**Hand-over after the visit: low-profile servo**

The customer is a specialist maker of radio-control equipment who sells through dealers. They need a low-profile, high-voltage brushless servo with a detachable lead. It steers 1/10 scale cars and moves flaps on model aircraft, where a full-height servo won't fit. They plan 3,000 a year.

**Performance**
- Supply is 6.0 to 8.4 V from the receiver.
- At 8.4 V: 1.78 N m at stall, and a free running speed of 60 degrees in 0.049 s. At 6.0 V: 1.27 N m.
- It holds 0.45 N m without cutting back, in 40 °C air.
- It pulls 9 kg (89 N) on a 20 mm horn, with the force level with the shaft's end.
- Travel is at least 75 degrees to each side. If it's driven into its end at full torque, nothing may break.
- Free play at the horn stays under 1 degree.

**Fit**
- The bay is 41.5 x 21 mm, open at one end for the lead. Height is at most 30 mm, not counting the horn's spline.
- Mass is at most 60 g with the lead.
- Mounting holes are 4.4 mm on 48.9 x 10.4 mm, open at the ends.
- Existing horns have the 25-tooth spline, 5.98 mm across, and an M3 screw.
- The lead takes standard three-way servo plugs for 0.64 mm posts at 2.54 mm pitch. Receiver channels stand 2.54 mm apart.

**Use and service**
- Expect dust, grit, vibration and splashes. No immersion rating is asked for.
- Users change the lead without opening the servo. Dealers change gears with a screwdriver and no soldering.

The maker has a small precision shop for machining, gear cutting, grinding, sheet work and printing. Outside suppliers cover castings, mouldings, pressings, heat treatment, finishing, electronics and catalogue parts.

# The design

## What 1.78 N m in a 30 mm height means

On a 20 mm horn, stall gives 1.78 / 0.020 = 89 N. The speed is 204 rpm at the horn. The motor must supply both through one ratio, under a roof about 10 mm lower than a full-height servo's.

I take a slotless two-pole motor, 16 mm across, with 5,800 rpm/V and 11.5 mN m at stall. Small spur trains lose a lot, so I allow 72% efficiency:

- Torque: 1.78 / (0.0115 × 0.72) = 215 : 1.
- Speed: 204 × 215 = 43,900 rpm, against 5,800 × 8.4 = 48,700 without drag. About 10% is left for friction and eddy currents.

## Layout

| Choice | Taken | Alternative | Why it loses |
|---|---|---|---|
| Motor | frameless, bonded into the case | ready-made can of 16 mm | A 0.5 mm can leaves a 15 mm stator; torque falls with (15/16)² to about 1.56 N m |
| Place | motor under the train | full-height motor beside it | 41.5 mm less motor and three 1.5 mm walls leaves 21 mm; the output wheel and its neighbour need 26.8 |
| Meshes | four | three | With 3 : 1 last, the others need 8.5 : 1; even 9 teeth of module 0.3 then drive a 23 mm wheel in a 21 mm bay |
| Position | potentiometer | magnetic sensor | It must be shielded from the rotor magnet 20 mm away; the potentiometer needs no shield, but it wears |

The three axes lie in line: output, centre pin 11 mm away, and motor another 9 mm on. The second gear shares the motor's axis, and the first and third share the centre pin.

## Folding four meshes into the gear room

| Mesh | Module | Teeth | Face, mm |
|---|---|---|---|
| Motor to first | 0.3 | 9 : 51 | 0.8 |
| First to second | 0.3 | 13 : 47 | 1.0 |
| Second to third | 0.4 | 10 : 35 | 1.8 |
| Third to output | 0.5 | 11 : 33 | 3.0 |

Faces grow with load. The last mesh carries 1.78 / 0.00825 = 216 N, or 216 / (3.0 × 0.5 × 0.32) = 450 MPa at the output wheel's root. That calls for case-hardened steel. The first wheel sees 8.5 N, or 8.5 / (0.8 × 0.3 × 0.34) = 104 MPa, so aluminium will do: 7075-T6 endures about 160.

The second pin stands on a tower over the motor pinion, and the second wheel is a hat that drops over it. The tower overhangs the first wheel by 0.6 mm, which keeps a 0.8 mm wall round the pin. The first gear therefore goes in tilted by 20 degrees.

The third gear loads the centre pin with 216 + 93 = 309 N. As a point load on a span between the bushes' middles, 9.15 mm, this bends the 2 mm pin to about 865 MPa, so I buy hardened needle rollers.

## Output shaft, stops and seal

Two 6 x 12 x 3 bearings stand 6.4 mm apart. The lower one sits inside the output wheel, on a post of the case; under the wheel it would add about 2 mm of height. With the horn force at the shaft's end and in the worst direction, the lower bearing takes 216 / cos 20° × 5.2 / 6.4 = 187 N from the mesh and 89 × 6.3 / 6.4 = 88 N from the horn: 275 N against 295 N static.

A lug on the output gear meets the top cover at ±100 degrees, 10 beyond the controller's limit. At stall it presses with 268 N on 1.0 x 1.6 mm, or about 165 MPa; 6061-T6 yields near 275, which is 3.0 N m. At full speed the rotor carries 0.5 × 2.1 × 10⁻⁸ × 4,600² = 0.22 J. To stay below yield, the train would have to give by 2 × 0.22 / 3.0 = 0.15 rad, or 8 degrees, and steel gears don't. The stop needs a cushion, which isn't in the model yet.

The O-ring has a 0.6 mm cord in a 0.50 mm gap, which is 16% squeeze.

## Getting rid of the heat

The motor gives 1.65 mN m per ampere, so it draws 7 A at stall through 8.4 / 7 = 1.2 ohm. Holding 0.45 N m takes 1.8 A. At 135 °C the copper has 1.2 × (1 + 0.0039 × 115) = 1.74 ohm, and 1.8² × 1.74 = 5.6 W. The stator is bonded straight into the aluminium case, which has 1.5 mm of wall behind its grooves. The body has about 49 cm² of skin, bottom cover included. At 12 W/m²K that means some 95 K of rise in still air, before the ears carry any heat into the chassis. That burns a hand reaching for the lead, so the thermistor is set to keep the case to 60 °C. With worn grease, holding 0.45 N m takes 1.8 × 1.78 / 1.6 = 2.0 A, or 5.5 W in copper at 60 °C. That needs 5.5 / (12 × 20) = 0.023 m² of skin, so besides the body's own at least 90 cm² of aluminium plate under the ears, with air on both sides, which weighs 12 g even at 0.5 mm, where 5 g are free. To the buyer: can the car or aircraft provide it, outside the 60 g? Stall makes 59 W, so a current shunt and a thermistor must cut it short.

## Pieces

| Piece | Material | Process and what it asks |
|---|---|---|
| Centre case, top cover | 6061-T6, black anodised | milled; shaft seats cut in one holding where possible |
| Motor cap | 6061-T6 | milled; key and bearing seat in one holding |
| Bottom cover | PA6-GF30 | moulded, one slide for the socket window; 1 degree draft |
| Output gear, third pinion and wheel, second pinion | 16MnCr5 | turned, hobbed, case-hardened; hob run-out |
| Second wheel, first pinion | 42CrMo4 | turned, hobbed, hardened |
| First wheel | 7075-T6 | turned, hobbed |
| Motor pinion, two pin bushes | brass C360 | turned; the pinion hobbed, the bushes reamed once pressed in |
| Rotor shaft | stainless 303 | turned, journals ground |
| Lead clip | stainless 304 | cut from 0.6 mm sheet, tumbled so that no edge chafes the wires, two bends |
| Sensor coupling | acetal | moulded; crush ribs take up play |
| Control and Hall boards | FR4 | etched, placed, soldered |
| Insulating pad | silicone | die-cut |

Each compound gear is a pinion with its teeth turned down to a stub, pressed into a broached wheel. A hob couldn't cut a pinion close beside a larger wheel in one piece. The tooth flanks carry the torque.

The motor's pocket is cut from below and the centre pin's seat from above. The first mesh therefore gets 0.04 mm of backlash, the others 0.02.

Bought parts are the motor set, four ball bearings, pins, shims, potentiometer, connectors, cable, O-ring and ten M1.6 screws.

## Wiring

No wire crosses a moving joint, and there are none inside. Three motor pins, three sensor legs and a five-pin Hall header solder straight into the control board. One keyway clocks stator and cap, and two flats clock the Hall board, so the pins find their holes. The lead plugs onto three posts; a throat round their tips steadies it and keeps a reversed plug off them. With only the contacts' grip to hold it, vibration could free the plug and take away the steering, so a clip, held by one screw in the case's end wall, reaches over the plug and down behind it. A 10 N tug, 6 mm below that screw, bends the 0.6 mm sheet to 10 × 6 / (7.4 × 0.6² / 6) = 135 MPa; it yields near 205. The receiver plug is 2.5 mm thick, so neighbouring plugs fit.

## Assembly and service

1. The lower pin bush is pressed in from above. Then from below: stator, balanced rotor, cap with Hall board, potentiometer, control board, bottom cover.
2. From above: first gear, pins and shims, second gear, coupling, output gear, third gear, output shim.
3. Then the top cover, with its bush, O-ring and bearing.
4. The clip goes on last, once the lead is plugged in.

Four top screws open the train without touching a solder joint. The motor pinion is the exception: it is bonded to the rotor, which comes out only from below, past the soldered control board. Shims are picked to leave 0.05 mm of end play, so the dealers' gear kit carries a small set. Picking them takes a gauge, though; for a screwdriver to be enough, the kit's gears must be as long as those they replace, so that the old shims still fit.

Snug pins may need pliers, so their seats are 0.01 mm wider than the pins. When the load reverses, the centre pin's 0.01 mm becomes 0.01 × 9.75 / 7 = 0.014 mm at the output wheel, or 0.10 degrees; the second pin adds 0.02.

## Check against the brief

| Target | Verdict |
|---|---|
| Height 30 mm | Met: 27.0 from screw heads to boss |
| Bay 41.5 x 21 mm | Met: 40.8 x 20.2; the plug and its clip stand about 5 mm out at the open end |
| Mounting holes, horn, plugs | Met: 4.4 mm on 48.9 x 10.4, open at the ends; 25 teeth, 5.98 across, M3; 0.64 mm posts at 2.54 |
| 60 g | To be weighed; estimate 55 g with lead, but 67 g if the plate counts |
| 1.78 N m (1.27 at 6.0 V) | To be tested when new: the train must pass 72%, with no margin; missed hot, as copper at 60 °C leaves 1.78 × 1.2 / 1.39 = 1.54, so the motor needs a winding of about 1.0 ohm with the same torque per ampere, held to 7 A by the shunt; missed with worn grease, about 1.6 to 1.7 at 8.4 V. Dealers must renew the grease to get it back, and the manual must say when |
| 60 degrees in 0.049 s | To be tested; needs drag below 10% of stall torque. From rest, the rotor's inertia adds about 10 ms |
| Hold 0.45 N m at 40 °C | Missed without the plate: in still air the thermistor cuts back to keep the case to 60 °C; without that limit the case may pass 135 °C. To be tested with the plate |
| 89 N at the shaft's end | Met at 89 N, narrowly: 275 of 295 N. A fresh train that passes more than 77% would stall higher and overload the lower bearing, so each servo's current limit must be set to stop at 1.78 N m |
| Travel 75 degrees | Met with widened pulses: 90 each side; a standard pulse commands about half of that |
| End stops | Met at stall, 165 of 275 MPa; missed at full speed without a cushion; impact at speed to be tested with one |
| Play under 1 degree | To be tested; teeth alone give 0.22, estimate 0.6 in all, 0.12 of it from the pins' seats |
| Dust, grit, vibration and splashes | To be tested; the shaft is sealed and the screws get threadlocker, but case joints and socket have no gaskets, so the boards need a waterproof coating first |
| Lead change | Met: one outside screw frees the clip, and gets fresh threadlocker on its way back |
| Gear change | Missed for the motor pinion, which needs unsoldering; the other gears come out from above, and need no gauge if the kit's are as long as the old ones; the pins have 0.01 mm of play in their seats, to slide out by hand. To the buyer: may dealers cure a worn motor pinion by swapping the whole lower half, motor and boards included? |
| 3,000 a year | To be tested; 9,000 gear bores must be lapped by hand after hardening |

Other weak spots: a link more than about 1.5 mm above the shaft's end overloads the lower bearing. The plug contacts are at their 7 A peak rating at stall. If a user leaves the clip off, vibration could free the plug and take away the steering; the manual must warn of this and of high links. The bridge sheds its heat through a pad into a plastic cover.

The model that follows has no plate, and its motor pinion still needs unsoldering; five points hold up its release:

1. Hear the buyer on the plate, and measure the hot case and the bridge with worn grease.
2. Shake-test the clip.
3. Measure stall torque with fresh grease and with worn, and take the manual's grease interval from it.
4. Try the pins' fit, and hear the buyer on the lower half.
5. Cushion the end stop, change the winding and coat the boards.

design.py (build123d, millimetres) builds the pieces and their assembly, and ends with product, the parts list, where each made piece names the folder of its shop programs. Its other words: bodies: what moves as one, the first standing still; joins: how the copies of a body hold; joints: a tree, each at 0 in the pose drawn; stops: copies that meet at the end of a range; couples: gears, screws, belts and cables; cables: drawn only; order: each copy with the way it comes from, and how far; show: about six seconds of the product at work; beside: lies by the product; yearly: how many are made in a year; spec: the ratings, loads, sizes and flows of such a product; turn: leaves its place by turning; drives: what moves each axis; tools: tool points with their payload. Part 1 of 2:

FILE: design.py
"""Low-profile high-voltage brushless servo with a detachable lead. x across, y along the body, z up the output shaft."""

import math
from collections import namedtuple

from build123d import *


# ---------------------------------------------------------------- case, outside
WIDTH, LENGTH, HEIGHT, CORNER_R = 20.2, 40.8, 26.8, 1.6
Z_BASE = 0.2  # the bottom screws stand this much proud
Z_SEAM, Z_SPLIT = 5.4, 19.6  # lower and upper joint of the centre case
Z_TOP, Z_SHIELD, Z_BOSS = 26.1, 26.4, Z_BASE + HEIGHT
EAR_LENGTH, EAR_T, EAR_R = 54.5, 2.2, 1.5
MOUNT_X, MOUNT_Y, MOUNT_D, MOUNT_SLOT, MOUNT_LIP_R = 10.4, 48.9, 4.4, 2.8, 0.8  # standard-size servo mount
Z_GROOVE, GROOVE_PITCH, GROOVES, GROOVE_W, GROOVE_DEPTH, CORE_R = 7.0, 2.5, 4, 0.9, 0.6, 5
FACE_FRONT, FACE_BACK, FACE_FRONT_W, FACE_BACK_W, FACE_BACK_R = -19.2, 17.3, 18.0, 15.2, 6  # top face, inside its 45 degree bevel
SHIELD_FRONT_R, SHIELD_BACK_R, SHIELD_BACK_Y = 7.9, 7.0, 9.0
BOSS_D = 13.6
WINDOW_W, WINDOW_H, COVER_EDGE_R = 8.2, 2.8, 0.4

# ---------------------------------------------------------------- case screws, ISO 7045 M1.6
SCREW_D, SCREW_PITCH, SCREW_CORE, SCREW_CLEAR, HEAD_D, HEAD_H = 1.6, 0.35, 1.25, 1.8, 3.2, 1.3
MOULDED_CLEAR = 2.0  # screw holes of the bottom cover
SCREW_X, SCREW_Y = 16.4, 36.8
Z_TOP_SEAT, Z_BOTTOM_SEAT, TOP_RECESS_R, BOTTOM_RECESS_R = 22.0, HEAD_H, 2.4, 2.1
TOP_SCREW_L, BOTTOM_SCREW_L, SENSOR_SCREW_L = 6, 8, 4
TOP_THREAD, BOTTOM_THREAD = 5.4, 5.6  # tapped depths

# ---------------------------------------------------------------- gear train, 215 : 1
SHIFT, PRESSURE_ANGLE, BACKLASH = 0.4, 20, 0.01  # backlash of each gear; the whole train leaves 0.6 degrees of play at the output
FIRST_BACKLASH = 0.03  # the first wheel has more, since the motor's seat and the centre pin's are cut from opposite sides of the case
Gear = namedtuple("Gear", "module teeth shift addendum backlash", defaults=[BACKLASH])
TOPPED = 0.9  # shortened teeth, for a tip land of 0.4 module or more
MOTOR_PINION, FIRST_WHEEL = Gear(0.3, 9, 0.5, 0.8), Gear(0.3, 51, -0.5, TOPPED, FIRST_BACKLASH)  # the pinion passes through the seat of the motor's bearing
FIRST_PINION, SECOND_WHEEL = Gear(0.3, 13, SHIFT, TOPPED), Gear(0.3, 47, -SHIFT, 1)
SECOND_PINION, THIRD_WHEEL = Gear(0.4, 10, SHIFT, TOPPED), Gear(0.4, 35, -SHIFT, 1)
THIRD_PINION, OUTPUT_WHEEL = Gear(0.5, 11, SHIFT, TOPPED), Gear(0.5, 33, -SHIFT, 1)
Y_OUTPUT = -10.2
Y_CENTRE = Y_OUTPUT + THIRD_PINION.module * (THIRD_PINION.teeth + OUTPUT_WHEEL.teeth) / 2
Y_MOTOR = Y_CENTRE + MOTOR_PINION.module * (MOTOR_PINION.teeth + FIRST_WHEEL.teeth) / 2
PIN_D, CENTRE_PIN_L, SECOND_PIN_L = 2, 11.8, 7.8  # needle rollers, DIN 5402
PIN_SEAT_D = PIN_D + 0.01  # the pins slide out by hand when gears are changed; the bushes are reamed to this once pressed in
GEAR_PLAY, BORE_CLOSURE = 0.01, 0.01  # a gear's running play on its pin, and what its bore closes when the wheel is pressed on
GEAR_BORE = PIN_D + GEAR_PLAY + BORE_CLOSURE  # reamed, and lapped to a gauge pin after hardening
BUSH_D, BUSH_L, BUSH_PROUD = 3.2, 1.8, 0.2
CENTRE_SHIM_D, SECOND_SHIM_D, OUTPUT_SHIM_D = 3.2, 4.0, 7.0
SHIM_T, END_PLAY = 0.2, 0.05  # each shaft's stack is gauged, and its shim picked from 0.05 to 0.4, in steps of 0.05, to leave each gear this play
PRESS, SLIP, LEAD_IN = 0.02, 0.02, 0.2  # interference and play on a diameter; chamfer at seats and spigots
FLANK_PRESS, CAP_PRESS = 0.01, 0.05  # across a stub's teeth, and at the motor cap
RING_FIT, ROTOR_FIT = 0.005, 0.002  # play in the output's inner rings (g5), and press in the motor's (k5)
TAPER, TAPER_L, MOUTH_ANGLE = 0.1, 0.3, 120  # lead-in of a part that is pressed in, and the countersink of a wheel's socket
Z_FIRST, FIRST_WHEEL_T, FIRST_PINION_L, FIRST_STUB_D = 15.4, 0.8, 2.05, 4.1
Z_SECOND, SECOND_WHEEL_T, HAT_H, HAT_D, HAT_BORE, HAT_TOP = 16.45, 1.0, 4.25, 10.2, 8.2, 1.5
SECOND_PINION_L, SECOND_STUB_D = 3.6, 4.3
SLEEVE_D, SLEEVE_L = 3.2, 1.7  # carries the second pinion's bore on past the line of its load
Z_SECOND_PINION = Z_SECOND + HAT_H - HAT_TOP
Z_THIRD = Z_FIRST + FIRST_PINION_L + END_PLAY + SHIM_T
THIRD_PINION_L, THIRD_WHEEL_T, THIRD_STUB_D = 5.0, 1.8, 5.8
Z_THIRD_WHEEL = Z_THIRD + THIRD_PINION_L - THIRD_WHEEL_T

# ---------------------------------------------------------------- output gear, heights from its underside
Bearing = namedtuple("Bearing", "bore outside width ring edge")
OUTPUT_BEARING, MOTOR_BEARING = Bearing(6, 12, 3, 0.8, 0.2), Bearing(2, 4, 2, 0.3, 0.05)
Z_OUTPUT, OUTPUT_L = 16.5, 14.2
HUB_D, HUB_L, OUTPUT_WHEEL_T, POCKET_D = 14, 1.2, 3.0, OUTPUT_BEARING.outside - PRESS / 2
JOURNAL_D, COLLAR_D, COLLAR_TOP = OUTPUT_BEARING.bore - RING_FIT, 6.8, 6.2  # slip seat and shoulder of an inner ring
RELIEF_D, RELIEF_DEPTH = 10.2, 0.2  # clears an inner ring
SPLINE_TEETH, SPLINE_D, SPLINE_ROOT, SPLINE_LAND, SPLINE_L, SPLINE_CHAMFER = 25, 5.98, 5.4, 0.1, 3.6, 0.25  # standard 25T servo spline, a V serration
RUN_OUT_D, RUN_OUT_L = 5.3, 0.5  # groove at the spline's foot, inside the boss
HORN_THREAD_D, HORN_THREAD_CORE, HORN_THREAD_L, HORN_HOLE_L = 3, 2.5, 6, 7.5  # M3 for the horn screw
KEY_SLOT_L, KEY_SLOT_W, KEY_SLOT_DEPTH = 5, 2, 1.4
STOP_W, STOP_R, STOP_H, STOP_FILLET = 3, 7.3, 1.9, 2.6  # stop lug, one piece with the wheel
TRAVEL, STOP_ANGLE = 90, 100  # to each side: the controller's limit, and the hard stop beyond it
ORING_CORD, ORING_SEAT_D, ORING_SEAT_L, SHAFT_HOLE_D = 0.6, 7.0, 0.7, 6.2
ORING_LEAD_L, ORING_LEAD_ANGLE = 0.3, 20  # lead-in by ISO 3601-2, wider at its mouth than the free ring; the tumbler rounds its edges
ORING_MOUTH_D = ORING_SEAT_D + 2 * ORING_LEAD_L * math.tan(math.radians(ORING_LEAD_ANGLE))
Z_UPPER_BEARING = Z_OUTPUT + COLLAR_TOP + SHIM_T
Z_UPPER_SEAT = Z_UPPER_BEARING + OUTPUT_BEARING.width
Z_ORING_SEAT = Z_UPPER_SEAT + RELIEF_DEPTH / 2

# ---------------------------------------------------------------- gear room
ROOM_R, LIP_R, LIP_H, LIP_PLAY = 8.75, 9.4, 0.8, 0.03
Z_DECK, Z_RECESS, RECESS_R = 16.0, Z_FIRST - BUSH_PROUD, 7.99
Z_BUSH = Z_FIRST - BUSH_L
POST_H = 2.8  # carries the lower output bearing
TOWER_D, Z_TOWER, Z_SECOND_PIN = 6.6, Z_SECOND_PINION - SHIM_T, 17.9  # hides the motor pinion, carries the second pin
TOWER_WALL, FIRST_TILT = 0.8, 20  # the wall round that pin overhangs the first wheel, which is slid in under it at a tilt
TOWER_FACE_R = Y_MOTOR - Y_CENTRE - PIN_D / 2 - TOWER_WALL
Z_LOW_CEILING, Z_HIGH_CEILING, Z_PIN_SEAT = 21.0, Z_SECOND_PINION + SECOND_PINION_L + SLEEVE_L + END_PLAY, 25.8
Z_UPPER_BUSH = Z_THIRD + THIRD_PINION_L + END_PLAY
THIRD_ROOM_R, BEARING_WAY_R, SLEEVE_ROOM_R, PIN_CLEAR, TRACK_R, TRACK_CORNER = 7.6, 6.3, 6.2, 2.8, 8.5, 1.3

# ---------------------------------------------------------------- motor
STATOR_D, STATOR_BORE, Z_STATOR, STATOR_L, STATOR_CHAMFER, GLUE_GAP = 16, 13, 7.1, 6.1, 0.4, 0.04
KEY_W, KEY_R, KEY_CORNER, KEY_FILLET, KEYWAY_R = 3, 9.8, 0.5, 0.8, 10.8  # one keyway of the case clocks the stator and the cap
WINDING_BORE, Z_WINDING, WINDING_L = 8.7, 7.1, 6.8
PHASE_PIN_D, PHASE_PIN_R, PHASE_PIN_STEP, PHASE_HOLE_D, PHASE_CLEAR = 0.6, 6.0, 40, 0.9, 2.0
MAGNET_D, MAGNET_BORE, Z_MAGNET, MAGNET_L, MAGNET_RECESS_D, MAGNET_RECESS_L = 8.3, 3, 7.1, 6.5, 5.9, 0.9
CAP_D, CAP_BORE, Z_CAP, CAP_H, CAP_FLOOR = 16.6, 15, 4.8, 2.0, 0.5
LEDGE_H, LEDGE_W, RECESS_CORNER = 0.2, 0.4, 1.1  # only the Hall board's bare rim lies on the cap
Z_MOTOR_LOWER_BEARING, Z_MOTOR_UPPER_BEARING = Z_CAP, 12.9
MOTOR_SEAT_D, Z_MOTOR_SEAT = MOTOR_BEARING.outside + SLIP, Z_MOTOR_UPPER_BEARING + MOTOR_BEARING.width
ROTOR_COLLAR_D, PINION_SEAT_D, PINION_FLAT, MOTOR_PINION_L = 3.6, 1.2, 1.05, 1.4
Z_MOTOR_PINION = Z_MOTOR_SEAT + 0.1
END_TURN_D, Z_END_TURN, BEARING_BOSS_D, PINION_ROOM_D, Z_PINION_ROOM = 13.6, 14.1, 5.4, 3.7, 16.9
HALL_BOARD_D, HALL_BOARD_BORE, HALL_R, Z_HALL_BOARD = 14.8, 6.6, 4.6, Z_CAP + CAP_FLOOR + LEDGE_H
HALL_FLATS, HALL_FLAT_PLAY = 13.4, 0.1  # two flats clock the Hall board in the cap
HALL_NETS = ("+3V3", "HALL_A", "HALL_B", "HALL_C", "GND")  # pin order of the header
HALL_PINS, HALL_PITCH, HALL_PIN, HALL_ROW_Y, HALL_BAR_W, HALL_SLOT = 5, 1.27, 0.4, -5.5, 1.8, (7.6, 2.6)
HALL_HOLE_D, HEADER_HOLE_D = 0.6, 0.75  # the header's holes in the Hall board, and in the control board

# ---------------------------------------------------------------- sensor
SENSOR_D, SENSOR_T, Z_SENSOR_DECK, SENSOR_PILOT_D, SENSOR_PILOT_L = 11, 3.4, 13.6, 4, 2.6
SENSOR_SHAFT_D, SENSOR_SHAFT_FLAT, SENSOR_SHAFT_L = 2, 1.5, 2.7
SENSOR_EAR, SENSOR_EAR_R, SENSOR_EAR_T = (-6.4, 3.3), 1.8, 1.6
SENSOR_LEG_X, SENSOR_LEG, SENSOR_HOLE_D = 6.2, (0.3, 0.6), 0.9
SENSOR_ROOM_R, SENSOR_ROOM_FRONT, SENSOR_ROOM_BACK, SENSOR_ROOM_CORNER = 8.4, -16.6, -1.8, 3.2  # flat at the front, which leaves wall for the thread of the clip's screw
COUPLING_D, COUPLING_L, COUPLING_SOCKET, TONGUE_H, TONGUE_T = 3.6, 2.95, 2.4, 1.4, 1.8  # shoulder and tongue end clear of the output gear, so that no thrust reaches the sensor
CRUSH, CRUSH_RIB_W, CRUSH_RIB_PITCH = 0.06, 0.4, 2.2  # the coupling is this much tight at both ends, so that it has no backlash
Z_COUPLING = Z_SENSOR_DECK + SENSOR_PILOT_L + SENSOR_SHAFT_L - COUPLING_SOCKET

# ---------------------------------------------------------------- boards, socket and bottom cover
BOARD_T, Z_BOARD, BOARD_R, PIN_TAIL = 0.8, 3.8, 8.9, 0.8
Z_SPIGOT, SPIGOT_R, SPIGOT_PLAY = Z_BOARD + BOARD_T, 9.0, 0.12
Z_RELIEF = Z_SPIGOT + 0.2  # the case bears only on the board's bare rim
Z_FLOOR, LEDGE_R, RIB_T, DRAFT = 1.1, 8.4, 1.0, 1
PITCH, POST, POST_L, POST_BACK, POST_HOLE_D = 2.54, 0.64, 4, 1.5, 1.0  # servo connector: three square posts at 2.54
Y_POST_TIP = -14.6
Y_SOCKET = Y_POST_TIP + POST_L + PITCH + POST_BACK  # row of its solder pins
PAD_W, PAD_L, PAD_T, PAD_R, Y_PAD = 12, 8, 2, 1, 9.5  # soft gap pad; the transistors press into it
FENCE_T, FENCE_H, Z_PAD = 0.8, 1.2, Z_FLOOR + 0.3
LUG_GAP, LUG_BACK, LUG_RAMP, Z_LUG = 7.6, 0.6, 0.7, 2.5  # two ramped lugs in the window centre the plug, and stop its side ribs if it is upside down
THROAT_PLAY, Y_THROAT, THROAT_RAMP, THROAT_L = 0.05, -15.8, 1.0, 4.3  # a throat of the nose's section steadies the plug, and keeps a reversed one off the posts

# ---------------------------------------------------------------- lead
NOSE_W, NOSE_T, NOSE_CORNER, GRIP_W = 7.3, 2.3, 0.5, 8.0
SERVO_GRIP_T, RECEIVER_GRIP_T = 2.9, 2.5  # a receiver's channels stand 2.54 apart
SERVO_NOSE_L, SERVO_GRIP_L, RECEIVER_NOSE_L, RECEIVER_GRIP_L = 9.6, 4.0, 7.4, 4.4
CAVITY, ENTRY, PLUG_FRONT, CONTACT_L, WIRE_D = 1.5, 0.9, 0.7, 8, 1.35
SERVO_PLUG_AT, SERVO_PLUG_TURN = (-23.9, -27.2), 196
RECEIVER_PLUG_AT, RECEIVER_PLUG_TURN = (-37.3, 15.2), 19
CLIP_W, CLIP_T, CLIP_BEND, CLIP_REACH = 9.2, 0.6, 0.5, 4.3  # the clip's lip stands 0.3 behind the plugged-in grip
Z_CLIP_FOOT, Z_CLIP, Z_CLIP_TOP = 1.5, 4.5, 10.8
CLIP_SLOT_W, Z_CLIP_SLOT = 6.8, 3.4  # the lip stands astride the wires
Z_CLIP_SCREW, CLIP_SCREW_L, CLIP_THREAD = 8.5, 3, 3.2

FOOT = (Align.CENTER, Align.CENTER, Align.MIN)
SCREWS = [(x * SCREW_X / 2, y * SCREW_Y / 2) for y in (-1, 1) for x in (-1, 1)]
POSTS = (-PITCH, 0, PITCH)


def level(z):
    return Plane.XY.offset(z)


def polar(radius, degrees):
    return radius * math.cos(math.radians(degrees)), radius * math.sin(math.radians(degrees))


PHASE_PINS = [polar(PHASE_PIN_R, 90 + k * PHASE_PIN_STEP) for k in (1, 0, -1)]
HALL_ROW = [((k - (HALL_PINS - 1) / 2) * HALL_PITCH, HALL_ROW_Y) for k in range(HALL_PINS)]
SENSOR_LEGS = [(SENSOR_LEG_X, y) for y in POSTS]


def oval(radius, y0, y1, z=0):
    """A round-ended outline about the axes at y0 and y1."""
    with BuildSketch(level(z)) as outline:
        with Locations((0, (y0 + y1) / 2)):
            SlotCenterToCenter(y1 - y0, 2 * radius, rotation=90)
    return outline.sketch


def half_section(*corners):
    """The section of a turned piece, from (diameter, height) corners."""
    with BuildSketch(Plane.XZ) as section:
        with BuildLine():
            Polyline(*[(d / 2, z) for d, z in corners], close=True)
        make_face()
    return section.sketch


def seat(d, z_mouth, z_floor, y=0, lead_in=LEAD_IN):
    """The room of a flat-bottomed seat with a lead-in at its mouth."""
    inward = math.copysign(lead_in, z_floor - z_mouth)
    with BuildPart() as room:
        revolve(half_section((0, z_mouth), (d + 2 * lead_in, z_mouth), (d, z_mouth + inward), (d, z_floor), (0, z_floor)), Axis.Z)
    return Pos(0, y) * room.part


def corner_recesses(radius, z):
    """The four open corners round the screw heads."""
    with BuildSketch(level(z)) as corners:
        with GridLocations(SCREW_X + 2 * radius, SCREW_Y + 2 * radius, 2, 2):
            RectangleRounded(4 * radius, 4 * radius, radius)
    return corners.sketch


def keyed(d, width, reach, corner, root=0, z=0):
    """A round about the motor's axis, with a key toward the output."""
    with BuildSketch(level(z)) as outline:
        RectangleRounded(width, reach, corner, align=(Align.CENTER, Align.MAX))
        Circle(d / 2)
        if root:
            fillet(outline.vertices().filter_by(lambda v: v.Y < 0 and abs(math.hypot(v.X, v.Y) - d / 2) < 1e-6), root)
    return outline.sketch


def keyway(d, root=0, z=0):
    """The motor's pocket at a diameter d, with its keyway."""
    return Pos(0, Y_MOTOR) * keyed(d, KEY_W, KEYWAY_R, KEY_W / 2 - LEAD_IN, root, z)


def two_flats(d, across, corner=0, z=0):
    with BuildSketch(level(z)) as outline:
        Circle(d / 2)
        Rectangle(across, d + 1, mode=Mode.INTERSECT)
        if corner:
            fillet(outline.vertices(), corner)
    return outline.sketch


def flatted(d, across, z=0):
    """A round with one flat."""
    with BuildSketch(level(z)) as section:
        Circle(d / 2)
        with Locations((0, across - d / 2)):
            Rectangle(d, d, align=(Align.CENTER, Align.MIN), mode=Mode.SUBTRACT)
    return section.sketch


def tip_d(gear):
    return gear.module * (gear.teeth + 2 * gear.addendum + 2 * gear.shift)


def root_d(gear):
    return gear.module * (gear.teeth - 2.5 + 2 * gear.shift)


def working_d(gear):
    """Where the flanks end and the rounded root begins."""
    return root_d(gear) + gear.module / 2


def base_d(gear):
    return gear.module * gear.teeth * math.cos(math.radians(PRESSURE_ANGLE))


def half_tooth(gear, d):
    """Half the angle that an involute tooth spans at diameter d."""
    pressure = math.radians(PRESSURE_ANGLE)
    here = math.acos(min(base_d(gear) / d, 1))
    at_pitch = (math.pi / 2 + 2 * gear.shift * math.tan(pressure) - gear.backlash / gear.module) / gear.teeth
    return math.degrees(at_pitch + math.tan(pressure) - pressure - math.tan(here) + here)


def toothed(gear, z=0):
    """A spur gear's outline: one tooth on +x, and its pattern."""
    foot, tip, step = working_d(gear), tip_d(gear), 360 / gear.teeth
    start = max(foot, base_d(gear))

    def flank(d, side):
        return polar(d / 2, side * half_tooth(gear, d))

    with BuildLine() as tooth:
        for side in (-1, 1):
            if start > foot:
                Line(flank(foot, side), flank(start, side))
            ThreePointArc(flank(start, side), flank(0.6 * start + 0.4 * tip, side), flank(tip, side))
        ThreePointArc(flank(tip, -1), (tip / 2, 0), flank(tip, 1))
        ThreePointArc(flank(foot, 1), polar(root_d(gear) / 2, step / 2), polar(foot / 2, step - half_tooth(gear, foot)))
    with BuildSketch(level(z)) as outline:
        make_face([edge.rotate(Axis.Z, k * step) for k in range(gear.teeth) for edge in tooth.edges()])
    return outline.sketch


def socket_corners(pinion, stub_d):
    """The broached hole that grips the shortened teeth of a pinion's stub, and takes the torque on their flanks."""
    step, foot, tip = 360 / pinion.teeth, working_d(pinion), stub_d - PRESS
    flank = [(root_d(pinion) / 2 + 2 * SLIP, 0.42 * step), *[(d / 2, half_tooth(pinion, d) - math.degrees(FLANK_PRESS / d)) for d in (foot, (foot + tip) / 2, tip)]]
    tooth = [(r, -a) for r, a in flank] + [(tip / 2, 0)] + flank[::-1]
    return [polar(r, k * step + a) for k in range(pinion.teeth) for r, a in tooth]


def socket(pinion, stub_d, z=0):
    with BuildSketch(level(z)) as hole:
        Polygon(*socket_corners(pinion, stub_d), align=None)
    return hole.sketch


def mouth_depth(stub_d):
    """How deep the point of a socket's countersink lies."""
    return (stub_d + LEAD_IN) / 2 / math.tan(math.radians(MOUTH_ANGLE / 2))


def mouth(stub_d, z, inward):
    """The countersink that leads a stub into its socket."""
    with BuildPart() as cone:
        revolve(half_section((0, z), (stub_d + LEAD_IN, z), (0, z + inward * mouth_depth(stub_d))), Axis.Z)
    return cone.part


def stop_lug(z=0):
    """The output gear's collar with its lug, which points away from the train at mid travel."""
    with BuildSketch(level(z)) as lug:
        Rectangle(STOP_W, STOP_R, align=(Align.CENTER, Align.MAX))
        Circle(STOP_R, mode=Mode.INTERSECT)
        Circle(COLLAR_D / 2)
        fillet(lug.vertices().filter_by(lambda v: -COLLAR_D / 2 < v.Y < -STOP_W / 2), STOP_FILLET)
    return lug.sketch


def stop_track(z):
    """The room in which the lug swings; its flat flanks meet the two flat ends."""
    with BuildSketch(level(z)) as track:
        Circle(TRACK_R)
        with BuildSketch(mode=Mode.SUBTRACT):
            lean = STOP_ANGLE - 90
            y_apex, reach = STOP_W / 2 / math.cos(math.radians(lean)), 2 * TRACK_R
            x_end, rise = polar(reach, lean)
            Polygon((0, y_apex), (x_end, y_apex + rise), (0, reach), (-x_end, y_apex + rise), align=None)
        fillet(track.vertices().filter_by(lambda v: v.Y > y_apex + 0.1), TRACK_CORNER)
        Circle(BEARING_WAY_R)
    return Pos(0, Y_OUTPUT) * track.sketch


# ================================================================ case
def bevel_outline(z):
    """Where the top cover's bevel passes the height z."""
    with BuildSketch(level(z)) as outline:
        Polygon((-FACE_FRONT_W / 2, FACE_FRONT), (FACE_FRONT_W / 2, FACE_FRONT), (FACE_BACK_W / 2, FACE_BACK), (-FACE_BACK_W / 2, FACE_BACK), align=None)
        offset(amount=Z_TOP - z, kind=Kind.INTERSECTION)
        fillet(outline.vertices().group_by(Axis.Y)[-1], FACE_BACK_R + Z_TOP - z)
    return outline.sketch


def make_top_cover():
    z_lip, z_ceiling = Z_SPLIT - LIP_H, Z_UPPER_BEARING
    lean = math.degrees(math.asin((SHIELD_FRONT_R - SHIELD_BACK_R) / (SHIELD_BACK_Y - Y_OUTPUT)))
    with BuildPart() as cover:
        # body, bevel and screw recesses
        with BuildSketch(level(Z_SPLIT)):
            RectangleRounded(WIDTH, LENGTH, CORNER_R)
        extrude(amount=Z_TOP - Z_SPLIT)
        extrude(bevel_outline(Z_SPLIT), amount=Z_TOP - Z_SPLIT, taper=45, mode=Mode.INTERSECT)
        with BuildSketch(level(Z_SPLIT)):
            RectangleRounded(WIDTH, LENGTH, CORNER_R)
        extrude(amount=Z_TOP_SEAT - Z_SPLIT)
        extrude(corner_recesses(TOP_RECESS_R, Z_TOP_SEAT), amount=Z_TOP - Z_TOP_SEAT, mode=Mode.SUBTRACT)
        with Locations(*SCREWS):
            Cylinder(SCREW_CLEAR / 2, Z_TOP, align=FOOT, mode=Mode.SUBTRACT)
        # raised shield and the boss round the shaft
        with BuildSketch(level(Z_TOP)):
            with BuildLine():
                front = CenterArc((0, Y_OUTPUT), SHIELD_FRONT_R, 180 - lean, 180 + 2 * lean)
                back = CenterArc((0, SHIELD_BACK_Y), SHIELD_BACK_R, lean, 180 - 2 * lean)
                Line(front @ 1, back @ 0)
                Line(back @ 1, front @ 0)
            make_face()
        extrude(amount=Z_SHIELD - Z_TOP)
        with Locations((0, Y_OUTPUT, Z_SHIELD)):
            Cone(BOSS_D / 2, BOSS_D / 2 - (Z_BOSS - Z_SHIELD), Z_BOSS - Z_SHIELD, align=FOOT)
        # lip that locates it in the centre case
        extrude(oval(LIP_R, Y_OUTPUT, Y_MOTOR, z_lip), amount=LIP_H)
        chamfer(cover.faces().sort_by(Axis.Z)[0].edges(), LEAD_IN)
        extrude(oval(ROOM_R, Y_OUTPUT, Y_MOTOR, z_lip), amount=Z_LOW_CEILING - z_lip, mode=Mode.SUBTRACT)
        # room for the third wheel, and the stop track
        extrude(oval(THIRD_ROOM_R, Y_CENTRE, Y_MOTOR, Z_LOW_CEILING), amount=z_ceiling - Z_LOW_CEILING, mode=Mode.SUBTRACT)
        extrude(stop_track(Z_LOW_CEILING), amount=z_ceiling - Z_LOW_CEILING, mode=Mode.SUBTRACT)
        # pocket round the second pinion's sleeve
        with Locations((0, Y_MOTOR, z_ceiling)):
            Cylinder(SLEEVE_ROOM_R, Z_HIGH_CEILING - z_ceiling, align=FOOT, mode=Mode.SUBTRACT)
        # seats of bearing, O-ring, bush and pins
        add(seat(POCKET_D, z_ceiling, Z_UPPER_SEAT, Y_OUTPUT), mode=Mode.SUBTRACT)
        with Locations((0, Y_OUTPUT, Z_UPPER_SEAT)):
            Cylinder(RELIEF_D / 2, Z_ORING_SEAT - Z_UPPER_SEAT, align=FOOT, mode=Mode.SUBTRACT)
            Cylinder(ORING_SEAT_D / 2, Z_ORING_SEAT + ORING_SEAT_L - Z_UPPER_SEAT, align=FOOT, mode=Mode.SUBTRACT)
            Cylinder(SHAFT_HOLE_D / 2, Z_BOSS - Z_UPPER_SEAT, align=FOOT, mode=Mode.SUBTRACT)
        with Locations((0, Y_OUTPUT, Z_ORING_SEAT)):
            Cone(ORING_MOUTH_D / 2, ORING_SEAT_D / 2, ORING_LEAD_L, align=FOOT, mode=Mode.SUBTRACT)
        add(seat(BUSH_D, z_ceiling, Z_UPPER_BUSH + BUSH_L, Y_CENTRE), mode=Mode.SUBTRACT)
        with Locations((0, Y_CENTRE, z_ceiling)):
            Cylinder(PIN_CLEAR / 2, Z_BUSH + CENTRE_PIN_L + 2 * END_PLAY - z_ceiling, align=FOOT, mode=Mode.SUBTRACT)
        add(seat(PIN_SEAT_D, Z_HIGH_CEILING, Z_PIN_SEAT, Y_MOTOR, LEAD_IN / 2), mode=Mode.SUBTRACT)
    return cover.part


def make_centre_case():
    z_ear, z_stator_top = Z_SPLIT - EAR_T, Z_STATOR + STATOR_L
    with BuildPart() as case:
        # body with its ears
        with BuildSketch(level(Z_SEAM)):
            RectangleRounded(WIDTH, LENGTH, CORNER_R)
        extrude(amount=z_ear - Z_SEAM)
        with BuildSketch(level(z_ear)) as ears:
            RectangleRounded(WIDTH, EAR_LENGTH, EAR_R)
            with GridLocations(MOUNT_X, MOUNT_Y, 2, 2):
                Circle(MOUNT_D / 2, mode=Mode.SUBTRACT)
            with GridLocations(MOUNT_X, EAR_LENGTH, 2, 2):
                Rectangle(MOUNT_SLOT, MOUNT_D, mode=Mode.SUBTRACT)
            tips = ears.vertices().filter_by(lambda v: abs(v.Y) > EAR_LENGTH / 2 - 0.01 and abs(v.X) < (MOUNT_X + MOUNT_D) / 2)
            fillet(tips, MOUNT_LIP_R)
        extrude(amount=EAR_T)
        # cooling grooves, which open the screw holes at the corners
        with BuildSketch(*[level(Z_GROOVE + k * GROOVE_PITCH) for k in range(GROOVES)]):
            Rectangle(WIDTH + 2, LENGTH + 2)
            RectangleRounded(WIDTH - 2 * GROOVE_DEPTH, LENGTH - 2 * GROOVE_DEPTH, CORE_R, mode=Mode.SUBTRACT)
        extrude(amount=GROOVE_W, mode=Mode.SUBTRACT)
        for x, y in SCREWS:
            with Locations((x, y, Z_SEAM)):
                Cylinder(SCREW_CORE / 2, Z_SPLIT - Z_SEAM, align=FOOT, mode=Mode.SUBTRACT)
                Cylinder(SCREW_D / 2, BOTTOM_THREAD, align=FOOT, mode=Mode.SUBTRACT)
            with Locations((x, y, Z_SPLIT - TOP_THREAD)):
                Cylinder(SCREW_D / 2, TOP_THREAD, align=FOOT, mode=Mode.SUBTRACT)
        # spigot that locates the bottom cover and holds the board down
        extrude(oval(SPIGOT_R, Y_OUTPUT, -Y_OUTPUT, Z_SPIGOT), amount=Z_SEAM - Z_SPIGOT)
        chamfer(case.faces().sort_by(Axis.Z)[0].edges(), LEAD_IN)
        extrude(oval(SENSOR_ROOM_R, Y_OUTPUT, Y_MOTOR, Z_SPIGOT), amount=Z_RELIEF - Z_SPIGOT, mode=Mode.SUBTRACT)
        # gear room with the post of the lower bearing and the tower of the second pin
        extrude(oval(LIP_R + LIP_PLAY, Y_OUTPUT, Y_MOTOR, Z_SPLIT), amount=-LIP_H - 0.1, mode=Mode.SUBTRACT)
        extrude(oval(ROOM_R, Y_OUTPUT, Y_MOTOR, Z_DECK), amount=Z_SPLIT - Z_DECK, mode=Mode.SUBTRACT)
        with Locations((0, Y_OUTPUT, Z_DECK)):
            Cylinder(COLLAR_D / 2, Z_OUTPUT - Z_DECK, align=FOOT)
        with BuildPart():
            with Locations((0, Y_OUTPUT, Z_OUTPUT)):
                post = Cylinder(JOURNAL_D / 2, POST_H, align=FOOT)
            chamfer(post.edges().sort_by(Axis.Z)[-1], LEAD_IN)
        with Locations((0, Y_MOTOR, Z_DECK)):
            Cylinder(TOWER_D / 2, Z_TOWER - Z_DECK, align=FOOT)
        # recess of the first wheel, which undercuts the tower
        with Locations((0, Y_CENTRE, Z_RECESS)):
            Cylinder(TOWER_FACE_R, Z_SPLIT - Z_RECESS, align=FOOT, mode=Mode.SUBTRACT)
            Cylinder(RECESS_R, Z_PINION_ROOM - Z_RECESS, align=FOOT, mode=Mode.SUBTRACT)
        add(seat(BUSH_D, Z_RECESS, Z_BUSH, Y_CENTRE), mode=Mode.SUBTRACT)
        add(seat(PIN_SEAT_D, Z_TOWER, Z_SECOND_PIN, Y_MOTOR, LEAD_IN / 2), mode=Mode.SUBTRACT)
        # sensor room, pilot bore and screw hole
        with BuildSketch(level(Z_SPIGOT)) as room:
            add(oval(SENSOR_ROOM_R, Y_OUTPUT, Y_MOTOR))
            split(bisect_by=Plane.XZ.offset(-SENSOR_ROOM_BACK), keep=Keep.TOP)
            split(bisect_by=Plane.XZ.offset(-SENSOR_ROOM_FRONT), keep=Keep.BOTTOM)
            for end in (0, -1):
                fillet(room.vertices().group_by(Axis.Y)[end], SENSOR_ROOM_CORNER)
        extrude(amount=Z_SENSOR_DECK - Z_SPIGOT, mode=Mode.SUBTRACT)
        add(seat(SENSOR_PILOT_D, Z_SENSOR_DECK, Z_SPLIT, Y_OUTPUT), mode=Mode.SUBTRACT)
        with Locations((SENSOR_EAR[0], Y_OUTPUT + SENSOR_EAR[1], Z_SENSOR_DECK)):
            Cylinder(SCREW_D / 2, Z_DECK - Z_SENSOR_DECK, align=FOOT, mode=Mode.SUBTRACT)
        # thread of the clip's screw, in the end wall
        with Locations((0, -LENGTH / 2, Z_CLIP_SCREW)):
            Cylinder(SCREW_D / 2, 2 * CLIP_THREAD, rotation=(90, 0, 0), mode=Mode.SUBTRACT)
        # motor pocket: seats of cap, stator and upper bearing, the keyway, and the pinion's room
        add(seat(CAP_D, Z_SPIGOT, Z_CAP + CAP_H, Y_MOTOR, 1.5 * LEAD_IN), mode=Mode.SUBTRACT)
        extrude(keyway(STATOR_BORE, z=Z_SPIGOT), amount=z_stator_top - Z_SPIGOT, mode=Mode.SUBTRACT)
        extrude(keyway(CAP_D, KEY_FILLET, Z_SPIGOT), amount=Z_CAP + CAP_H - Z_SPIGOT, mode=Mode.SUBTRACT)
        with Locations((0, Y_MOTOR, Z_SPIGOT)):
            Cylinder((STATOR_D + GLUE_GAP) / 2, z_stator_top - Z_SPIGOT, align=FOOT, mode=Mode.SUBTRACT)
            Cylinder(END_TURN_D / 2, Z_END_TURN - Z_SPIGOT, align=FOOT, mode=Mode.SUBTRACT)
        with Locations((0, Y_MOTOR, Z_MOTOR_UPPER_BEARING)):
            Cylinder(BEARING_BOSS_D / 2, Z_END_TURN - Z_MOTOR_UPPER_BEARING, align=FOOT)
            Cylinder(PINION_ROOM_D / 2, Z_PINION_ROOM - Z_MOTOR_UPPER_BEARING, align=FOOT, mode=Mode.SUBTRACT)
        add(seat(MOTOR_SEAT_D, Z_MOTOR_UPPER_BEARING, Z_MOTOR_SEAT, Y_MOTOR), mode=Mode.SUBTRACT)
    return case.part


def bottom_cover_blank():
    """The bottom cover's outer body."""
    with BuildPart() as blank:
        with BuildSketch(level(Z_SEAM)):
            RectangleRounded(WIDTH, LENGTH, CORNER_R)
        extrude(amount=Z_SEAM - Z_BASE, dir=(0, 0, -1), taper=DRAFT)
        fillet(blank.faces().sort_by(Axis.Z)[0].edges(), COVER_EDGE_R)
        extrude(corner_recesses(BOTTOM_RECESS_R, Z_BOTTOM_SEAT), amount=-Z_BOTTOM_SEAT, mode=Mode.SUBTRACT)
    return blank.part


def socket_window(reach=0):
    """The way of the plug through the end wall; reach lengthens it outward."""
    with BuildPart() as window:
        with Locations((0, Y_OUTPUT - LEDGE_R + 1.5, Z_FLOOR)):
            Box(WINDOW_W, LENGTH / 2 + Y_OUTPUT - LEDGE_R + 2 + reach, WINDOW_H, align=(Align.CENTER, Align.MAX, Align.MIN))
        # key lugs, each with a ramp
        with BuildSketch(level(Z_LUG)):
            front = LUG_BACK - LENGTH / 2
            Polygon((WINDOW_W / 2, front), (WINDOW_W / 2, Y_THROAT), (LUG_GAP / 2, Y_THROAT), (LUG_GAP / 2, front + LUG_RAMP), align=None)
            mirror(about=Plane.YZ)
        extrude(amount=WINDOW_H, mode=Mode.SUBTRACT)
    return window.part


def throat_cheek():
    """One side of the throat: it ramps in from the window's width to the nose's flank and polarising corner."""
    x_flank, x_rib = NOSE_W / 2 + THROAT_PLAY, (WINDOW_W + RIB_T) / 2
    z_corner = Z_BOARD - PITCH / 2 - NOSE_T / 2 + NOSE_CORNER - THROAT_PLAY / 2
    with BuildPart() as cheek:
        for y, x in ((Y_THROAT, WINDOW_W / 2 + z_corner - Z_FLOOR), (Y_THROAT + THROAT_RAMP, x_flank), (Y_THROAT + THROAT_L, x_flank)):
            with BuildSketch(Plane.XZ.offset(-y)):
                Polygon((x - z_corner + Z_FLOOR, Z_FLOOR), (x + RIB_T, Z_FLOOR), (x + RIB_T, Z_BOARD), (x, Z_BOARD), (x, z_corner), align=None)
        loft(ruled=True)
        split(bisect_by=Plane.YZ.offset(x_rib), keep=Keep.BOTTOM)
    return cheek.part


def make_bottom_cover():
    rib_back = Y_SOCKET - POST_BACK
    with BuildPart() as cover:
        add(bottom_cover_blank())
        # step for spigot and board, and the room under the board
        extrude(oval(SPIGOT_R + SPIGOT_PLAY, Y_OUTPUT, -Y_OUTPUT, Z_BOARD), amount=Z_SEAM - Z_BOARD, mode=Mode.SUBTRACT)
        with BuildPart(mode=Mode.SUBTRACT) as room:
            extrude(oval(LEDGE_R, Y_OUTPUT, -Y_OUTPUT, Z_BOARD), amount=Z_BOARD - Z_FLOOR, dir=(0, 0, -1), taper=DRAFT)
            fillet(room.faces().sort_by(Axis.Z)[0].edges(), COVER_EDGE_R)
        # two ribs guide the plug and bear the board
        with Locations(*[(side * (WINDOW_W + RIB_T) / 2, rib_back, Z_FLOOR) for side in (-1, 1)]):
            Box(RIB_T, rib_back - Y_OUTPUT + LEDGE_R - 0.6, Z_BOARD - Z_FLOOR, align=(Align.CENTER, Align.MAX, Align.MIN))
        cheek = add(throat_cheek())
        mirror(cheek, about=Plane.YZ)
        add(socket_window(), mode=Mode.SUBTRACT)
        # the pad's raised seat and its fence
        with BuildSketch(level(Z_FLOOR)), Locations((0, Y_PAD)):
            RectangleRounded(PAD_W + 2 * FENCE_T, PAD_L + 2 * FENCE_T, PAD_R + FENCE_T)
        extrude(amount=FENCE_H)
        with BuildSketch(level(Z_PAD)), Locations((0, Y_PAD)):
            RectangleRounded(PAD_W, PAD_L, PAD_R)
        extrude(amount=FENCE_H, mode=Mode.SUBTRACT)
        with Locations(*SCREWS):
            Cylinder(MOULDED_CLEAR / 2, Z_SEAM, align=FOOT, mode=Mode.SUBTRACT)
    return cover.part


# ================================================================ gears
def spline_corners():
    """The 25T serration: straight flanks between a land at the tip and one at the root."""
    step = 360 / SPLINE_TEETH
    tip, root = (math.degrees(SPLINE_LAND / d) for d in (SPLINE_D, SPLINE_ROOT))
    tooth = [(SPLINE_ROOT, root - step / 2), (SPLINE_D, -tip), (SPLINE_D, tip), (SPLINE_ROOT, step / 2 - root)]
    return [polar(d / 2, k * step + a) for k in range(SPLINE_TEETH) for d, a in tooth]


def make_output_gear():
    wheel_top, spline_start = HUB_L + OUTPUT_WHEEL_T, OUTPUT_L - SPLINE_L
    with BuildPart() as gear:
        revolve(half_section((0, 0), (HUB_D, 0), (HUB_D, wheel_top), (COLLAR_D, wheel_top), (COLLAR_D, COLLAR_TOP), (JOURNAL_D, COLLAR_TOP),
                             (JOURNAL_D, spline_start - RUN_OUT_L), (RUN_OUT_D, spline_start - RUN_OUT_L), (RUN_OUT_D, spline_start), (SPLINE_D, spline_start),
                             (SPLINE_D, OUTPUT_L - SPLINE_CHAMFER), (SPLINE_D - 2 * SPLINE_CHAMFER, OUTPUT_L), (0, OUTPUT_L)), Axis.Z)
        with BuildSketch(level(spline_start)):
            Circle(COLLAR_D / 2)
            Polygon(*spline_corners(), align=None, mode=Mode.SUBTRACT)
        extrude(amount=SPLINE_L, mode=Mode.SUBTRACT)
        extrude(toothed(OUTPUT_WHEEL, HUB_L), amount=OUTPUT_WHEEL_T)
        # stop lug, pocket of the lower bearing and slot for the sensor coupling
        extrude(stop_lug(wheel_top), amount=STOP_H)
        add(seat(POCKET_D, 0, OUTPUT_BEARING.width), mode=Mode.SUBTRACT)
        Cylinder(RELIEF_D / 2, OUTPUT_BEARING.width + RELIEF_DEPTH, align=FOOT, mode=Mode.SUBTRACT)
        with BuildSketch(level(OUTPUT_BEARING.width + RELIEF_DEPTH)):
            SlotOverall(KEY_SLOT_L, KEY_SLOT_W)
        extrude(amount=KEY_SLOT_DEPTH, mode=Mode.SUBTRACT)
        # thread for the horn screw
        add(seat(HORN_THREAD_D, OUTPUT_L, OUTPUT_L - HORN_THREAD_L), mode=Mode.SUBTRACT)
        with Locations((0, 0, OUTPUT_L - HORN_HOLE_L)):
            Cylinder(HORN_THREAD_CORE / 2, HORN_HOLE_L, align=FOOT, mode=Mode.SUBTRACT)
    return gear.part


def stub_pinion(gear, length, stub_d, stub_l, stub_on_top=False, sleeve_l=0):
    """A pinion whose teeth are turned down to a stub at one end, with a tapered lead-in, where its wheel is pressed on."""
    end, inward = (length, -1) if stub_on_top else (0, 1)
    bore, edge, top = GEAR_BORE, LEAD_IN / 2, length + sleeve_l
    with BuildPart() as pinion:
        extrude(toothed(gear), amount=length)
        turned_away = [(stub_d - 2 * TAPER, 0), (tip_d(gear) + 1, 0), (tip_d(gear) + 1, stub_l), (stub_d, stub_l), (stub_d, TAPER_L)]
        revolve(half_section(*[(d, end + inward * z) for d, z in turned_away]), Axis.Z, mode=Mode.SUBTRACT)
        if sleeve_l:
            Cylinder(SLEEVE_D / 2, top, align=FOOT)
        revolve(half_section((0, 0), (bore + 2 * edge, 0), (bore, edge), (bore, top - edge), (bore + 2 * edge, top), (0, top)), Axis.Z, mode=Mode.SUBTRACT)
    return pinion.part


def flat_wheel(gear, thickness, pinion, stub_d, mouth_on_top):
    with BuildPart() as wheel:
        extrude(toothed(gear), amount=thickness)
        extrude(socket(pinion, stub_d), amount=thickness, mode=Mode.SUBTRACT)
        add(mouth(stub_d, thickness, -1) if mouth_on_top else mouth(stub_d, 0, 1), mode=Mode.SUBTRACT)
    return wheel.part


def make_third_pinion():
    return stub_pinion(THIRD_PINION, THIRD_PINION_L, THIRD_STUB_D, THIRD_WHEEL_T, stub_on_top=True)


def make_third_wheel():
    return flat_wheel(THIRD_WHEEL, THIRD_WHEEL_T, THIRD_PINION, THIRD_STUB_D, mouth_on_top=False)


def make_second_pinion():
    return stub_pinion(SECOND_PINION, SECOND_PINION_L, SECOND_STUB_D, HAT_TOP, sleeve_l=SLEEVE_L)


def make_second_wheel():
    with BuildPart() as wheel:
        extrude(toothed(SECOND_WHEEL), amount=SECOND_WHEEL_T)
        Cylinder(HAT_D / 2, HAT_H, align=FOOT)
        Cylinder(HAT_BORE / 2, HAT_H - HAT_TOP, align=FOOT, mode=Mode.SUBTRACT)
        extrude(socket(SECOND_PINION, SECOND_STUB_D), amount=HAT_H, mode=Mode.SUBTRACT)
        add(mouth(SECOND_STUB_D, HAT_H, -1), mode=Mode.SUBTRACT)
    return wheel.part


def make_first_pinion():
    return stub_pinion(FIRST_PINION, FIRST_PINION_L, FIRST_STUB_D, FIRST_WHEEL_T)


def make_first_wheel():
    return flat_wheel(FIRST_WHEEL, FIRST_WHEEL_T, FIRST_PINION, FIRST_STUB_D, mouth_on_top=True)


def make_motor_pinion():
    """It slips on the shaft's flat and is bonded: its hub is too thin for a press."""
    with BuildPart() as pinion:
        extrude(toothed(MOTOR_PINION), amount=MOTOR_PINION_L)
        extrude(flatted(PINION_SEAT_D, PINION_FLAT), amount=MOTOR_PINION_L, mode=Mode.SUBTRACT)
        Cone((PINION_SEAT_D + LEAD_IN) / 2, 0, (PINION_SEAT_D + LEAD_IN) / 2, align=FOOT, mode=Mode.SUBTRACT)
    return pinion.part


def make_pin_bush():
    outside, bore, edge = BUSH_D + PRESS, PIN_SEAT_D, LEAD_IN / 2
    with BuildPart() as bush:
        revolve(half_section((bore, 0), (outside - 2 * edge, 0), (outside, edge), (outside, BUSH_L), (bore + 2 * edge, BUSH_L), (bore, BUSH_L - edge)), Axis.Z)
    return bush.part


def make_pin(length):
    with BuildPart() as pin:
        Cylinder(PIN_D / 2, length, align=FOOT)
        chamfer(pin.edges().filter_by(GeomType.CIRCLE), LEAD_IN)
    return pin.part


def make_ring(outside, bore, length):
    with BuildPart() as ring:
        Cylinder(outside / 2, length, align=FOOT)
        Cylinder(bore / 2, length, align=FOOT, mode=Mode.SUBTRACT)
    return ring.part


def make_inner_ring(bearing):
    with BuildPart() as ring:
        add(make_ring(bearing.bore + 2 * bearing.ring, bearing.bore, bearing.width))
        chamfer(ring.edges().filter_by(GeomType.CIRCLE).group_by(SortBy.RADIUS)[0], bearing.edge)
    return ring.part


def make_outer_ring(bearing):
    race, track, back = bearing.outside - 2 * bearing.ring, bearing.bore + 2 * bearing.ring + 0.04, bearing.width / 10
    with BuildPart() as ring:
        revolve(half_section((bearing.outside, 0), (bearing.outside, bearing.width), (race, bearing.width), (race, bearing.width - back),
                             (track, bearing.width - back), (track, back), (race, back), (race, 0)), Axis.Z)
        chamfer(ring.edges().filter_by(GeomType.CIRCLE).group_by(SortBy.RADIUS)[-1], bearing.edge)
    return ring.part


def make_o_ring():
    with BuildPart() as ring:
        Torus((OUTPUT_BEARING.bore + ORING_CORD) / 2, ORING_CORD / 2)
    return ring.part


def make_screw(length):
    with BuildPart() as screw:
        head = Cylinder(HEAD_D / 2, HEAD_H, align=FOOT)
        fillet(head.edges().sort_by(Axis.Z)[-1], 0.75)
        with Locations((0, 0, -length)):
            Cylinder(SCREW_D / 2, length, align=FOOT)
        chamfer(screw.edges().sort_by(Axis.Z)[0], 0.19)
        with BuildSketch(level(HEAD_H - 0.8)):  # cross recess
            Rectangle(1.6, 0.4)
            Rectangle(0.4, 1.6)
        extrude(amount=0.8, mode=Mode.SUBTRACT)
    return screw.part


# ================================================================ motor
def rotor_shaft_corners():
    """(diameter, height) from the lower end: journal, shoulder, collar, magnet seat, journal, pinion seat."""
    journal, hub, end, edge = MOTOR_BEARING.bore + ROTOR_FIT, MAGNET_BORE - SLIP, PINION_SEAT_D - SLIP, LEAD_IN / 2
    shoulder, lower, magnet = MOTOR_BEARING.bore + 2 * MOTOR_BEARING.ring, MOTOR_BEARING.width, Z_MAGNET - Z_MOTOR_LOWER_BEARING
    upper, pinion = Z_MOTOR_UPPER_BEARING - Z_MOTOR_LOWER_BEARING, Z_MOTOR_PINION - Z_MOTOR_LOWER_BEARING
    top = pinion + MOTOR_PINION_L
    return [(journal - 2 * edge, 0), (journal, edge), (journal, lower), (shoulder, lower), (shoulder, lower + edge), (ROTOR_COLLAR_D, lower + edge),
            (ROTOR_COLLAR_D, magnet), (hub, magnet), (hub, upper - LEAD_IN), (hub - 2 * LEAD_IN, upper),
            (journal, upper), (journal, pinion - edge), (journal - 2 * edge, pinion), (end, pinion), (end, top - edge), (end - 2 * edge, top)]


def make_rotor_shaft():
    corners = rotor_shaft_corners()
    top = corners[-1][1]
    with BuildPart() as shaft:
        revolve(half_section((0, 0), *corners, (0, top)), Axis.Z)
        with Locations((0, PINION_FLAT - PINION_SEAT_D / 2 - SLIP / 2, top)):  # the pinion's flat
            Box(PINION_SEAT_D, PINION_SEAT_D, MOTOR_PINION_L, align=(Align.CENTER, Align.MIN, Align.MAX), mode=Mode.SUBTRACT)
    return shaft.part


def make_magnet():
    """Its upper end is recessed round the boss of the bearing."""
    with BuildPart() as magnet:
        add(make_ring(MAGNET_D, MAGNET_BORE, MAGNET_L))
        with Locations((0, 0, MAGNET_L - MAGNET_RECESS_L)):
            Cylinder(MAGNET_RECESS_D / 2, MAGNET_RECESS_L, align=FOOT, mode=Mode.SUBTRACT)
    return magnet.part


def make_stator_stack():
    """The laminations carry a key, to which the winding's pins are set."""
    with BuildPart() as stack:
        Cylinder(STATOR_D / 2, STATOR_L, align=FOOT)
        chamfer(stack.edges().sort_by(Axis.Z)[-1], STATOR_CHAMFER)
        extrude(keyed(STATOR_BORE, KEY_W - GLUE_GAP, KEY_R, KEY_CORNER), amount=STATOR_L - STATOR_CHAMFER)
        Cylinder(STATOR_BORE / 2, STATOR_L, align=FOOT, mode=Mode.SUBTRACT)
    return stack.part


def make_winding():
    """Slotless tubular three-phase coil, in star, with three stiff terminal pins."""
    pin_l = Z_WINDING - Z_BOARD + PIN_TAIL
    with BuildPart() as winding:
        Cylinder(STATOR_BORE / 2, WINDING_L, align=FOOT)
        Cylinder(WINDING_BORE / 2, WINDING_L, align=FOOT, mode=Mode.SUBTRACT)
        with BuildSketch(), Locations(*PHASE_PINS):
            Circle(PHASE_PIN_D / 2)
        extrude(amount=-pin_l)
    return winding.part


def cap_outline():
    return keyed(CAP_D + CAP_PRESS, KEY_W - GLUE_GAP, KEY_R, KEY_CORNER, KEY_FILLET)


def cap_recess(inset=0, z=0):
    return two_flats(CAP_BORE - 2 * inset, HALL_FLATS + HALL_FLAT_PLAY - 2 * inset, RECESS_CORNER, z)

def make_motor_cap():
    with BuildPart() as cap:
        extrude(cap_outline(), amount=CAP_H)
        chamfer(cap.faces().sort_by(Axis.Z)[-1].edges(), LEAD_IN / 2)
        # recess of the Hall board, with a relief under its tracks
        extrude(cap_recess(z=CAP_FLOOR + LEDGE_H), amount=CAP_H, mode=Mode.SUBTRACT)
        extrude(cap_recess(LEDGE_W, CAP_FLOOR), amount=CAP_H, mode=Mode.SUBTRACT)
        # boss with the open seat of the lower bearing
        Cylinder(BEARING_BOSS_D / 2, CAP_H, align=FOOT)
        add(seat(MOTOR_SEAT_D, CAP_H, 0), mode=Mode.SUBTRACT)
        # ways of the phase pins and the header
        with BuildSketch():
            with Locations(*PHASE_PINS):
                Circle(PHASE_CLEAR / 2)
            with Locations((0, HALL_ROW_Y)):
                SlotOverall(*HALL_SLOT)
        extrude(amount=CAP_H, mode=Mode.SUBTRACT)
    return cap.part


def make_hall_board():
    with BuildPart() as board:
        with BuildSketch():
            add(two_flats(HALL_BOARD_D, HALL_FLATS))
            Circle(HALL_BOARD_BORE / 2, mode=Mode.SUBTRACT)
            with Locations(*PHASE_PINS):
                Circle(PHASE_HOLE_D / 2, mode=Mode.SUBTRACT)
            with Locations(*HALL_ROW):
                Circle(HALL_HOLE_D / 2, mode=Mode.SUBTRACT)
        extrude(amount=BOARD_T)
    return board.part


def make_hall_header():
    """Stands on the control board, at z = 0, and reaches through the Hall board."""
    bar_h = Z_HALL_BOARD - Z_SPIGOT
    with BuildPart() as header:
        with Locations((0, HALL_ROW_Y)):
            Box(HALL_PINS * HALL_PITCH, HALL_BAR_W, bar_h, align=FOOT)
        with BuildSketch(level(-BOARD_T - PIN_TAIL)), Locations(*HALL_ROW):
            Circle(HALL_PIN / 2)
        extrude(amount=PIN_TAIL + BOARD_T + bar_h + BOARD_T + 0.3)
    return header.part


# ================================================================ sensor
def make_sensor_body():
    """Its face lies against the deck, at z = 0; its three legs reach the control board."""
    with BuildPart() as body:
        with Locations((0, 0, -SENSOR_T)):
            Cylinder(SENSOR_D / 2, SENSOR_T, align=FOOT)
        Cylinder((SENSOR_PILOT_D - SLIP) / 2, SENSOR_PILOT_L, align=FOOT)
        chamfer(body.edges().sort_by(Axis.Z)[-1], LEAD_IN)
        with BuildSketch():
            SlotCenterPoint(Vector(SENSOR_EAR) * 0.75, SENSOR_EAR, 2 * SENSOR_EAR_R)
            with Locations(SENSOR_EAR):
                Circle(SCREW_CLEAR / 2, mode=Mode.SUBTRACT)
        extrude(amount=-SENSOR_EAR_T)
        with Locations((SENSOR_D / 2, 0, -SENSOR_T)):
            Box(2.6, 3 * PITCH - 0.6, SENSOR_EAR_T, align=FOOT)
        with BuildSketch(level(-SENSOR_T)), Locations(*SENSOR_LEGS):
            Rectangle(*SENSOR_LEG)
        extrude(amount=Z_BOARD - PIN_TAIL - Z_SENSOR_DECK + SENSOR_T)
        Cylinder((SENSOR_SHAFT_D + SLIP) / 2, SENSOR_PILOT_L, align=FOOT, mode=Mode.SUBTRACT)
    return body.part


def make_sensor_shaft():
    with BuildPart() as shaft:
        Cylinder(SENSOR_SHAFT_D / 2, SENSOR_PILOT_L + SENSOR_SHAFT_L, align=FOOT)
        with Locations((0, SENSOR_SHAFT_FLAT, SENSOR_PILOT_L)):
            Box(SENSOR_SHAFT_D, SENSOR_SHAFT_D, SENSOR_SHAFT_L, align=FOOT, mode=Mode.SUBTRACT)
    return shaft.part


def make_sensor_coupling():
    with BuildPart() as coupling:
        with BuildSketch(level(COUPLING_L)):
            Circle(COUPLING_D / 2)
        extrude(amount=COUPLING_L, dir=(0, 0, -1), taper=DRAFT)
        with BuildSketch(level(COUPLING_L)):
            Circle(COUPLING_D / 2)
            Rectangle(COUPLING_D, TONGUE_T, mode=Mode.INTERSECT)
        extrude(amount=TONGUE_H)
        chamfer(coupling.faces().sort_by(Axis.Z)[-1].edges(), LEAD_IN)
        # crush ribs, with a lead-in, fill the slot of the output gear
        with BuildSketch(*[Plane.YZ.offset(side * CRUSH_RIB_PITCH / 2) for side in (-1, 1)]):
            ribs = [(KEY_SLOT_W + CRUSH, 0), (KEY_SLOT_W + CRUSH, TONGUE_H - 3 * LEAD_IN), (TONGUE_T, TONGUE_H - LEAD_IN)]
            Polygon(*[(side * w / 2, COUPLING_L + z) for side in (1, -1) for w, z in ribs[::side]], align=None)
        extrude(amount=CRUSH_RIB_W / 2, both=True)
        extrude(flatted(SENSOR_SHAFT_D - CRUSH, SENSOR_SHAFT_FLAT - CRUSH), amount=COUPLING_SOCKET, mode=Mode.SUBTRACT)
        chamfer(coupling.faces().sort_by(Axis.Z)[0].inner_wires()[0].edges(), LEAD_IN)
    return coupling.part


# ================================================================ control board, socket and lead
def make_control_board():
    with BuildPart() as board:
        with BuildSketch():
            add(oval(BOARD_R, Y_OUTPUT, -Y_OUTPUT))
            with Locations(*[(x, Y_SOCKET) for x in POSTS]):
                Circle(POST_HOLE_D / 2, mode=Mode.SUBTRACT)
            with Locations((0, Y_OUTPUT)), Locations(*SENSOR_LEGS):
                Circle(SENSOR_HOLE_D / 2, mode=Mode.SUBTRACT)
            with Locations((0, Y_MOTOR)), Locations(*PHASE_PINS):
                Circle(PHASE_HOLE_D / 2, mode=Mode.SUBTRACT)
            with Locations((0, Y_MOTOR)), Locations(*HALL_ROW):
                Circle(HEADER_HOLE_D / 2, mode=Mode.SUBTRACT)
        extrude(amount=BOARD_T)
    return board.part


def make_socket_pin():
    """An angled post that hangs under the board, whose underside is z = 0, and points to -y."""
    with BuildPart() as pin:
        with Locations((0, POST / 2, -PITCH / 2)):
            Box(POST, Y_SOCKET - Y_POST_TIP + POST / 2, POST, align=(Align.CENTER, Align.MAX, Align.CENTER))
        with Locations((0, 0, -PITCH / 2)):
            Box(POST, POST, PITCH / 2 + BOARD_T + PIN_TAIL, align=FOOT)
        chamfer(pin.faces().sort_by(Axis.Y)[0].edges(), LEAD_IN)
    return pin.part


def make_socket_bar():
    with BuildPart() as bar:
        with BuildSketch(Plane.XZ.offset(POST_BACK)), Locations((0, -PITCH / 2)):
            Rectangle(3 * PITCH, PITCH)
            with GridLocations(PITCH, 0, 3, 1):
                Rectangle(POST - PRESS, POST - PRESS, mode=Mode.SUBTRACT)
        extrude(amount=PITCH)
    return bar.part


def make_pad():
    with BuildPart() as pad:
        with BuildSketch():
            RectangleRounded(PAD_W, PAD_L, PAD_R)
        extrude(amount=PAD_T)
    return pad.part
